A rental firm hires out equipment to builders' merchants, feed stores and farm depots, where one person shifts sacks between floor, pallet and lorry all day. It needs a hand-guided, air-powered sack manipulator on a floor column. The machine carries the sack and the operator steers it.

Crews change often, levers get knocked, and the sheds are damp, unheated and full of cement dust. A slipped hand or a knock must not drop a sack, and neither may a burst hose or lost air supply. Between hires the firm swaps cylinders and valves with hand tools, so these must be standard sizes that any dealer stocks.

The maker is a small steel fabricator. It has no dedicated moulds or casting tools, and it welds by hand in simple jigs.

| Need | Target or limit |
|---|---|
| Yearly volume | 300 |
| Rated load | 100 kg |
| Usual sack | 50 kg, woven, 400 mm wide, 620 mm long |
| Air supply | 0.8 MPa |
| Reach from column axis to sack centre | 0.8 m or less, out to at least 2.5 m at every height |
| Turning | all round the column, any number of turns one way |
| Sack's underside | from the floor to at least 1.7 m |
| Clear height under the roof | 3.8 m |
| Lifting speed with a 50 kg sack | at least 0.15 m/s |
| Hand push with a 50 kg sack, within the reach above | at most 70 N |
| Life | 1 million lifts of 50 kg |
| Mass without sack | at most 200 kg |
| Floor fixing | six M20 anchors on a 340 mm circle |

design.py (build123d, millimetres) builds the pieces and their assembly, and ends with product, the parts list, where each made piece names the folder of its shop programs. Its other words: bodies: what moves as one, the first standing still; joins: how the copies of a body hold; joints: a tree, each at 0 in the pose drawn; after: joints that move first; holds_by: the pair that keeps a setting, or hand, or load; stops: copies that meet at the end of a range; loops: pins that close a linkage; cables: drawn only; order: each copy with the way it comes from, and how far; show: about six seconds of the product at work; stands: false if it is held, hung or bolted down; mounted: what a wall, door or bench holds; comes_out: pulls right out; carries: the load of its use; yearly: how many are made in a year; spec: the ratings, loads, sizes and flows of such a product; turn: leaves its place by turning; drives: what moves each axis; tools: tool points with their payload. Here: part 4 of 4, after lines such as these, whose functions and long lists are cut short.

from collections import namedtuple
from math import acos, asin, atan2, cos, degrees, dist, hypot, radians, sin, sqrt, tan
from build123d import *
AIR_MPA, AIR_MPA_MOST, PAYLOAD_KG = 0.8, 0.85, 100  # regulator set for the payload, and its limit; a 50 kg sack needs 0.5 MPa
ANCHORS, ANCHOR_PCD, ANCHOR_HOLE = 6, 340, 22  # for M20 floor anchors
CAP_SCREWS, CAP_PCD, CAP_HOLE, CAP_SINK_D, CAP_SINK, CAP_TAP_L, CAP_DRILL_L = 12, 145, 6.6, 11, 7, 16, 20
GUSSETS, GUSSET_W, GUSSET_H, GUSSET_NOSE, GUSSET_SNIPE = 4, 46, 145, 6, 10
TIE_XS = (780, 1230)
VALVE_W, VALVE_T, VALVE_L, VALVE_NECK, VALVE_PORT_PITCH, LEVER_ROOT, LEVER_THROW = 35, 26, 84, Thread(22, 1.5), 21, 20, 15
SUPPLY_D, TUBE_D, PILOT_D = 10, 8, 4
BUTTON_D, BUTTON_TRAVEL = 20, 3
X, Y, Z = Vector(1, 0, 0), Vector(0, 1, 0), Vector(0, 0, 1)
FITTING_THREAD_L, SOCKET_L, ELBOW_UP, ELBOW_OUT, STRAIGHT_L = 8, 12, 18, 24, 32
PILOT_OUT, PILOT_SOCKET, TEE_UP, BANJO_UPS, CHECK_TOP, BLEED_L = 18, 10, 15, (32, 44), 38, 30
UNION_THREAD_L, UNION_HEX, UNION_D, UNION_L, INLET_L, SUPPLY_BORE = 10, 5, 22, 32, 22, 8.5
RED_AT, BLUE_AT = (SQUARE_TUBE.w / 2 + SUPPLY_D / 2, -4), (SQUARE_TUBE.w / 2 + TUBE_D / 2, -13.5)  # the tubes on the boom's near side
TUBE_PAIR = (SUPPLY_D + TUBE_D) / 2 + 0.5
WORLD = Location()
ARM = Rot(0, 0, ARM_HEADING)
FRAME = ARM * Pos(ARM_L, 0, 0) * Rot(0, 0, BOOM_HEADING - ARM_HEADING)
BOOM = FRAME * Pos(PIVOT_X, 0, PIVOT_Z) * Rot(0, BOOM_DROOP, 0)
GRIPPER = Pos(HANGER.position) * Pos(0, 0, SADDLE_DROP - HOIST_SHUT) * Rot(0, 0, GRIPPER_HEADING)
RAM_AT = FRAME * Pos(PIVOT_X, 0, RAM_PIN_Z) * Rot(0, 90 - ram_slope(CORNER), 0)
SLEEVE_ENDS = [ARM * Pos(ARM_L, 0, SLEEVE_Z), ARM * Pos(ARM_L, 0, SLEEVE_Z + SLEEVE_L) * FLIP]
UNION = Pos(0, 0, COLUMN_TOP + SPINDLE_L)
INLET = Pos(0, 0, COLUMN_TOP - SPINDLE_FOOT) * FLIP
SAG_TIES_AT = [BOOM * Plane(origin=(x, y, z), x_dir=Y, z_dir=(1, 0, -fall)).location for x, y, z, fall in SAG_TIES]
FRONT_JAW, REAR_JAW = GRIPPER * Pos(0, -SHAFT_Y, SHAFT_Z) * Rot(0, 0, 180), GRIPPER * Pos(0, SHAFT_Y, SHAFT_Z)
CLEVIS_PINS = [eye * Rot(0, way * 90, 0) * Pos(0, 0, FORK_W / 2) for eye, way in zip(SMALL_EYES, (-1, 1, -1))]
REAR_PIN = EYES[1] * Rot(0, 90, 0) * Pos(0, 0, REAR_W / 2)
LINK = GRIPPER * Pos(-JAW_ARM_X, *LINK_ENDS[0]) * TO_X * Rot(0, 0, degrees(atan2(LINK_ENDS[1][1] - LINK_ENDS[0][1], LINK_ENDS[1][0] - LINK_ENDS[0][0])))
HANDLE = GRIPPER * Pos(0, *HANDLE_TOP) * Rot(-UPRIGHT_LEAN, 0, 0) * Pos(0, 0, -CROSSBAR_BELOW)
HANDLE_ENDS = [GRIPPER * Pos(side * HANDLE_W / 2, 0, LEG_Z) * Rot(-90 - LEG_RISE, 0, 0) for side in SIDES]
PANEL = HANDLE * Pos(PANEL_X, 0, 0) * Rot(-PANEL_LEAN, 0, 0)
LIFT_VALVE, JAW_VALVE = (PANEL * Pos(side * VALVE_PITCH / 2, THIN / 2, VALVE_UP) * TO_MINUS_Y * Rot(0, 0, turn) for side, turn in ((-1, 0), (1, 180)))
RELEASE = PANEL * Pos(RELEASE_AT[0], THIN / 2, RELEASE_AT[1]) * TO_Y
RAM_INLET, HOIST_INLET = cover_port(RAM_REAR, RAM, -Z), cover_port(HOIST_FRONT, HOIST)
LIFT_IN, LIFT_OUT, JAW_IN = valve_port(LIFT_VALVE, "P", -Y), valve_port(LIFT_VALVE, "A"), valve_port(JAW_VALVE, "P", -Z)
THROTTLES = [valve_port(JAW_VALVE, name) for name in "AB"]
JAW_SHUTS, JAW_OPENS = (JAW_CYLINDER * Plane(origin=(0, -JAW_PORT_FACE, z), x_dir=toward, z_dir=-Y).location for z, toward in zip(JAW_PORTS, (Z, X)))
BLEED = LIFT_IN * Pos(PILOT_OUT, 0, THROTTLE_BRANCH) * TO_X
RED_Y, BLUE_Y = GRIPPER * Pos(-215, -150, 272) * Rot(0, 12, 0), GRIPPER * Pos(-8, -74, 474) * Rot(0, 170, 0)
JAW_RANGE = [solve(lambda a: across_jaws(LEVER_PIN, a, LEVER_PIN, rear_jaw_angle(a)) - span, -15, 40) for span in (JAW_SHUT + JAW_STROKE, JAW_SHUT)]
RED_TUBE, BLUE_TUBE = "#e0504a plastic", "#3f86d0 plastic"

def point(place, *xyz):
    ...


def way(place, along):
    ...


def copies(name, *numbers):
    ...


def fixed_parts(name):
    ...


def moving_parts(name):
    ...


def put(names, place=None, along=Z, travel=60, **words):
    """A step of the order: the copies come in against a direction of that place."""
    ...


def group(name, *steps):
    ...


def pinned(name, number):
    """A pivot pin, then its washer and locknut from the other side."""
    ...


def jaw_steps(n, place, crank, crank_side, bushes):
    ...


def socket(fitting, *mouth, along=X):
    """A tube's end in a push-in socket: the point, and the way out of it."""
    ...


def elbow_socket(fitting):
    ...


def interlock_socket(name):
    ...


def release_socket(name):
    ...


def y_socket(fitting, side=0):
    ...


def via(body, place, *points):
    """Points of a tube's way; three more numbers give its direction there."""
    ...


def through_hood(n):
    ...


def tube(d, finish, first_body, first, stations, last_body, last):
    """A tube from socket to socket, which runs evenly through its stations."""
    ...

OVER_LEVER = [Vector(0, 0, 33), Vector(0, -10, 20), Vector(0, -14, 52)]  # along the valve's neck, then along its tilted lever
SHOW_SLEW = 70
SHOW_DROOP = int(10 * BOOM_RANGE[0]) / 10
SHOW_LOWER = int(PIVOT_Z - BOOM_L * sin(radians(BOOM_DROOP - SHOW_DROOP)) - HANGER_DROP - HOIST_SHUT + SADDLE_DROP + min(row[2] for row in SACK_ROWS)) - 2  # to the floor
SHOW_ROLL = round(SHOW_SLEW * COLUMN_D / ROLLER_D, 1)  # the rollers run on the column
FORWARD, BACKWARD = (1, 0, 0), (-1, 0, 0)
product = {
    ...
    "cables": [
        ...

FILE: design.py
        tube(TUBE_D, RED_TUBE, "gripper", y_socket(RED_Y, -1), via("gripper", GRIPPER, (-230, -135, 180), (-130, -100, 98), (20, -92, 90, *FORWARD)), "gripper", elbow_socket(JAW_IN)),
        tube(TUBE_D, BLUE_TUBE, "gripper", elbow_socket(LIFT_OUT), via("gripper", GRIPPER, (-50, -155, 245), (-6, -130, 350)), "gripper", y_socket(BLUE_Y)),
        tube(TUBE_D, BLUE_TUBE, "gripper", y_socket(BLUE_Y, -1), [], "gripper", elbow_socket(HOIST_INLET)),
        tube(TUBE_D, BLUE_TUBE, "gripper", y_socket(BLUE_Y, 1),
             [*via("gripper", GRIPPER, (-84, -90, 571)),
              *via("hanger", GRIPPER, (-210, -95, 623), (-375, -95, 642), (-425, -40, 605), (-275, 12, 570), (-150, -10, 572), (-23, -40, 626)),
              *via("boom", BOOM, (TIE_XS[1], *BLUE_AT, *BACKWARD), (1000, 27, -25), (TIE_XS[0], *BLUE_AT, *BACKWARD), (575, 29, -44)),
              *[stop for tie in SAG_TIES_AT[::-1] for stop in via("boom", tie, (0, -TUBE_PAIR, 0, 0, 0, -1))],
              *via("frame", FRAME, (398, 68, 2482), (325, 60, 2538), (268, 12, 2572), (268, -44, 2516), (280, -30, 2400), (272, -26, 2300), (272, -32, 2205), (325, -66, 2140))],
             "boom barrel", elbow_socket(RAM_INLET)),
        tube(TUBE_D, RED_TUBE, "gripper", elbow_socket(THROTTLES[1]),
             via("gripper", GRIPPER, (-14, -160, 50), (-56, -108, 44), *through_hood(0), (-52, -46, -62), (0, 30, -68)), "jaw barrel", elbow_socket(JAW_SHUTS)),
        tube(TUBE_D, RED_TUBE, "gripper", elbow_socket(THROTTLES[0]), via("gripper", PANEL, (34.5, 33, 56, 0, 0, -1), (26, 31, 35, -1, -0.3, -1), (4, 23, 26, -1, -0.35, 0)), "gripper", release_socket("in")),
        tube(TUBE_D, RED_TUBE, "gripper", release_socket("out"), via("gripper", GRIPPER, (-99, -120, 62), *through_hood(1), (-96, -72, -24, 0, 1, -1), (-96, -52, -32, 0, 1, 0)), "gripper", interlock_socket("in")),
        tube(TUBE_D, RED_TUBE, "gripper", interlock_socket("out"), via("gripper", GRIPPER, (-70, -10, -104)), "jaw barrel", socket(JAW_OPENS, 0, 0, STRAIGHT_L, along=Z)),
        tube(PILOT_D, RED_TUBE, "jaw barrel", socket(JAW_OPENS, PILOT_OUT, 0, TEE_UP), via("jaw barrel", GRIPPER, (10, 50, -118), (-22, 112, -92)),
             "jaw barrel", socket(JAW_SHUTS, 0, 0, CHECK_TOP, along=Z)),
        tube(PILOT_D, BLUE_TUBE, "gripper", socket(LIFT_OUT, -PILOT_OUT, 0, BANJO_UPS[1], along=-X),
             via("gripper", GRIPPER, (-66, -186, 36), (-114, -112, 34), *through_hood(2)), "gripper", interlock_socket("pilot")),
        tube(PILOT_D, BLUE_TUBE, "gripper", socket(LIFT_OUT, -PILOT_OUT, 0, BANJO_UPS[0], along=-X), via("gripper", GRIPPER, (-100, -206, 48, *BACKWARD)),
             "gripper", socket(BLEED, 0, 0, BLEED_L, along=Z)),
    ],
    "order": [
        put("Base flange-1"), put("Column-1", WORLD), *[put(f"Gusset-{n + 1}", Rot(0, 0, n * 360 / GUSSETS), X) for n in range(GUSSETS)], put("Air bracket-1", WORLD, Y),
        put("Column head-1", WORLD),
        # Welding and painting end here. The supply tube is led in through its grommet and out of the open top, and plugged in before the cap goes down.
        group("spindle", put("Column cap-1"), put("Spindle-1", WORLD, -Z, 200), put("Inlet fitting-1", WORLD, -Z, 20)),
        put("@spindle", WORLD, Z, 100), put(copies("Cap screw", *range(1, CAP_SCREWS + 1)), WORLD, Z, 35),
        put("Column grommet-1", WORLD, Y, 20), put(["Air set-1", "Filter bowl-1"], WORLD, Y), put(copies("Air set screw", 1, 2), WORLD, Y, 70), put("Supply elbow-1", WORLD, X, 20),
        put("Inlet cover-1", WORLD, -X, 20), put(copies("Cover screw", 1, 2), WORLD, -X, 20), put("Seal ring-1", WORLD, Z, 130),
        # All pressing is done on the bench; on the column only the upper cone and the nut go on, by hand.
        group("arm", put("Inner arm-1"), put("Shoulder hub-1", ARM, -X), put("Elbow sleeve-1", ARM, X), put("Brace tail-1", ARM, -Z), put("Strut-1", ARM, -Z), put("Brace-1", ARM, Y),
              put("Roller plate-1", ARM, -Z),
              put("Shoulder bearing cup-2", ARM), put(["Shoulder bearing cup-1", "Shoulder bearing cone-1"], ARM, -Z), put("Shoulder seal-1", ARM, -Z),
              *[put(f"Elbow {part}-{n + 1}", end, -Z) for part in ("bearing", "seal") for n, end in enumerate(SLEEVE_ENDS)],
              put(copies("Grease nipple", 1, 2), ARM, -Y, 20), put(copies("Tube clip", 1, 2), ARM, -Y, 20), put(copies("Clip screw", 1, 2), ARM, -Y, 20)),
        put("@arm", WORLD, Z, 440), put("Shoulder bearing cone-2", WORLD), put("Spindle nut-1", WORLD),
        put(["Union stem-1", "Union head-1"], WORLD), group("cap", put("Hub cap-1"), put("Cap grommet-1", WORLD, Z, 15)), put("@cap", WORLD),
        *[put([f"Roller stud-{n}", f"Roller tyre-{n}"], WORLD) for n in (1, 2)], put(copies("Washer M20", 2, 3), WORLD, -Z, 30), put(copies("Roller nut", 1, 2), WORLD, -Z, 30),
        *[put(f"Drag {part}-1", ARM, X, 90) for part in ("pad", "spring", "screw")],
        group("frame", put("Post-1"), put(["Upper member-1", "Lower member-1"], FRAME, -X), put(["Upper boss-1", "Lower boss-1"], FRAME, -X), put("Diagonal-1", FRAME, Y),
              put("Post cap-1", FRAME), *[put(f"{part}-{n}", FRAME, Y * side) for part in ("Packer", "Cheek", "Cylinder lug") for n, side in ((1, 1), (2, -1))]),
        put("Drag washer-1", WORLD, Z, 20), put("@frame", FRAME, X, 100), put("Elbow pin-1", FRAME, Z, 330), put("Lock pin-1", FRAME, Y, 50),
        put("Buffer stud-1", ARM, Y, 80), put("Near buffer-1", ARM, Y, 20), put("Far buffer-1", ARM, -Y, 20),
        group("boom cylinder", put([*fixed_parts("Boom cylinder"), *moving_parts("Boom cylinder")]), put(["Rear eye-1", "Rear eye ball-1"], RAM_AT, -Z), put(copies("Eye screw", 1, 2, 3, 4), RAM_AT, -Z),
              put("Jam nut M20-1", RAM_AT), put(["Boom rod end-1", "Boom rod end ball-1"], RAM_AT), put(["Boom holding valve-1", "Boom breather-1"], RAM_AT, -Y, 20)),
        put("@boom cylinder", RAM_AT), put(copies("Eye spacer", 1, 2), RAM_AT, -X, 40), *pinned("Cylinder pin-1", 1),
        group("boom", put("Boom-1"), put("Boom boss-1", BOOM, -X), put("Boom heel-1", BOOM, Z), put("Rod lug-1", BOOM, -Z), put("Boom bush-1", BOOM, Y, 30), put("Boom bush-2", BOOM, -Y, 30), put("Grease nipple-3", BOOM, Z, 20)),
        put("@boom", BOOM, X, 100), *pinned("Boom pin-1", 1), put(copies("Rod spacer", 1, 2), BOOM, X), *pinned("Rod pin-1", 2),
        group("gripper", put("Hood-1"), put("Saddle-1", GRIPPER, -Z), put("End plate-1", GRIPPER, X), put("End plate-2", GRIPPER, -X),
              group("handle", put("Handle-1"), put("Crossbar-1", HANDLE, -Y, turn={"at": point(HANDLE), "axis": way(HANDLE, Y), "angle": 20}), put("Valve panel-1", PANEL, Y)),
              put("@handle", GRIPPER, -Y, 220), put(copies("Handle plug", 1, 2), HANDLE_ENDS[0], Z, 20), put(copies("Hood grommet", 1, 2, 3), GRIPPER, Z, 15),
              put("Interlock valve-1", WORLD, -Z, 170), put(copies("Interlock screw", 1, 2), WORLD, -Z, 170),
              put(["Release valve-1", "Release valve button-1"], RELEASE, Z, 30), put(copies("Release valve screw", 1, 2), RELEASE, Z, 35),
              group("lift valve", put(["Lift valve-1", "Lift valve lever-1"]), put(["Lift throttle-1", "Lowering throttle-1", "Silencer-1"], LIFT_VALVE, -X, 20),
                    put(["Banjo-1", "Plug-1"], LIFT_VALVE, X, 20)),
              group("jaw valve", put(["Jaw valve-1", "Jaw valve lever-1"]), put(copies("Silencer", 2, 3), JAW_VALVE, -X, 20), put("Jaw regulator-1", JAW_VALVE, -X, 20), put(copies("Throttle", 1, 2), JAW_VALVE, X, 20)),
              put("@lift valve", LIFT_VALVE, -Z, 100), put("Panel nut-1", LIFT_VALVE, Z, 100), put("Bleed valve-1", BLEED, Z, 15),
              put("@jaw valve", path=[way(JAW_VALVE, -v) for v in OVER_LEVER]), put("Panel nut-2", path=[way(JAW_VALVE, v) for v in OVER_LEVER]),
              group("hoist cylinder", put([*fixed_parts("Hoist cylinder"), *moving_parts("Hoist cylinder")]), put("Jam nut M16-1", WORLD), put(["Hanger rod end-1", "Hanger rod end ball-1"], WORLD),
                    put("Hoist holding valve-1", GRIPPER, -Y, 20)),
              put("@hoist cylinder", WORLD, Z, 260), put(copies("Washer M8", 1, 2, 3, 4), WORLD, -Z, 160), put(copies("Saddle screw", 1, 2, 3, 4), WORLD, -Z, 160),
              {"put": ["Hoist breather-1"], "path": [way(GRIPPER, -Y * 62), [0, 0, -200]]},
              jaw_steps(1, FRONT_JAW, "Front crank arm-1", 1, copies("Lever bush", 1, 2)), jaw_steps(2, REAR_JAW, "Rear crank arm-1", -1, ["Clevis bush-1", "Lever bush-3"]),
              group("jaws", put(["Jaw cylinder-1", "Jaw cylinder rod-1"]), put(["Jaw holding valve-1", "Run tee-1"], GRIPPER, -X, 20),
                    put("@jaw 1", GRIPPER, -Y), put("@jaw 2", GRIPPER, Y), put(["Clevis pin-1", "Rear clevis pin-1"], GRIPPER, X, 60),
                    put(copies("Cross link", 1, 2), LINK, -X, 330), put(copies("Clevis pin", 2, 3), GRIPPER, -X, 35),
                    *[put(f"E-clip-{n + 1}", place, -X, 20) for n, place in enumerate(CLEVIS_PINS)], put("Rear E-clip-1", REAR_PIN, -X, 20)),
              put("@jaws", WORLD, -Z, 200), put(copies("Jaw shaft", 1, 2), GRIPPER, X, 360), put("Keeper-1", GRIPPER, X, 15),
              put(copies("Circlip", 1, 3), GRIPPER, X, 15), put(copies("Circlip", 2, 4), GRIPPER, -X, 15)),
        put("@gripper", WORLD, -Z), put(copies("Hanger spacer", 1, 2), BOOM, X), *pinned("Hanger pin-1", 1),
        put(["Supply Y-1", "Lift Y-1"], GRIPPER, -Y), put([*copies("Cable tie", 1, 2), *copies("Tube tie", 1, 2)], in_place="tied"), put("Sack-1", WORLD, -Z, 300),
    ],
    "show": [
        {"move": {"boom": 20, "hanger": -20, "lift lever": LEVER_THROW}, "seconds": 1.1},
        {"move": {"shoulder": SHOW_SLEW, "near roller": SHOW_ROLL, "far roller": SHOW_ROLL, "elbow": 80, "lift.turn": -60, "lift lever": 0}, "seconds": 1.5},
        {"move": {"boom": SHOW_DROOP, "hanger": -SHOW_DROOP, "lift lever": -LEVER_THROW}, "seconds": 1.4},
        {"move": {"lift.slide": -SHOW_LOWER}, "seconds": 0.9},
        {"move": {"jaws": round(JAW_RANGE[1], 2), "jaw lever": -2 * LEVER_THROW, "release button": BUTTON_TRAVEL, "lift lever": 0}, "seconds": 0.6},
        {"move": {"lift.slide": 0, "sack": SHOW_LOWER, "jaw lever": -LEVER_THROW, "release button": 0, "lift lever": LEVER_THROW}, "seconds": 0.9},
    ],
    "stands": False,
    "mounted": ["Base flange-1"],
    "carries": [{"on": ["Jaw-1", "Jaw-2"], "newtons": round(PAYLOAD_KG * 9.81)}],
    "spec": {"grams": 177000,
             "mates": [["Base flange-1", f"PCD {ANCHOR_PCD}"]],
             # Air runs through the tubes listed as cables; only the way through fitting, spindle and union is listed as a passage
             "flows": [{"of": "air", "bar": 10 * AIR_MPA, "in": point(INLET, 0, 0, INLET_L - 2), "out": point(UNION, 0, 0, UNION_L - 2), "bore": 6}],
             "loads": [{"in": f"{name} cylinder barrel-1", "bar": 10 * AIR_MPA_MOST} for name in ("Boom", "Hoist")]},
}
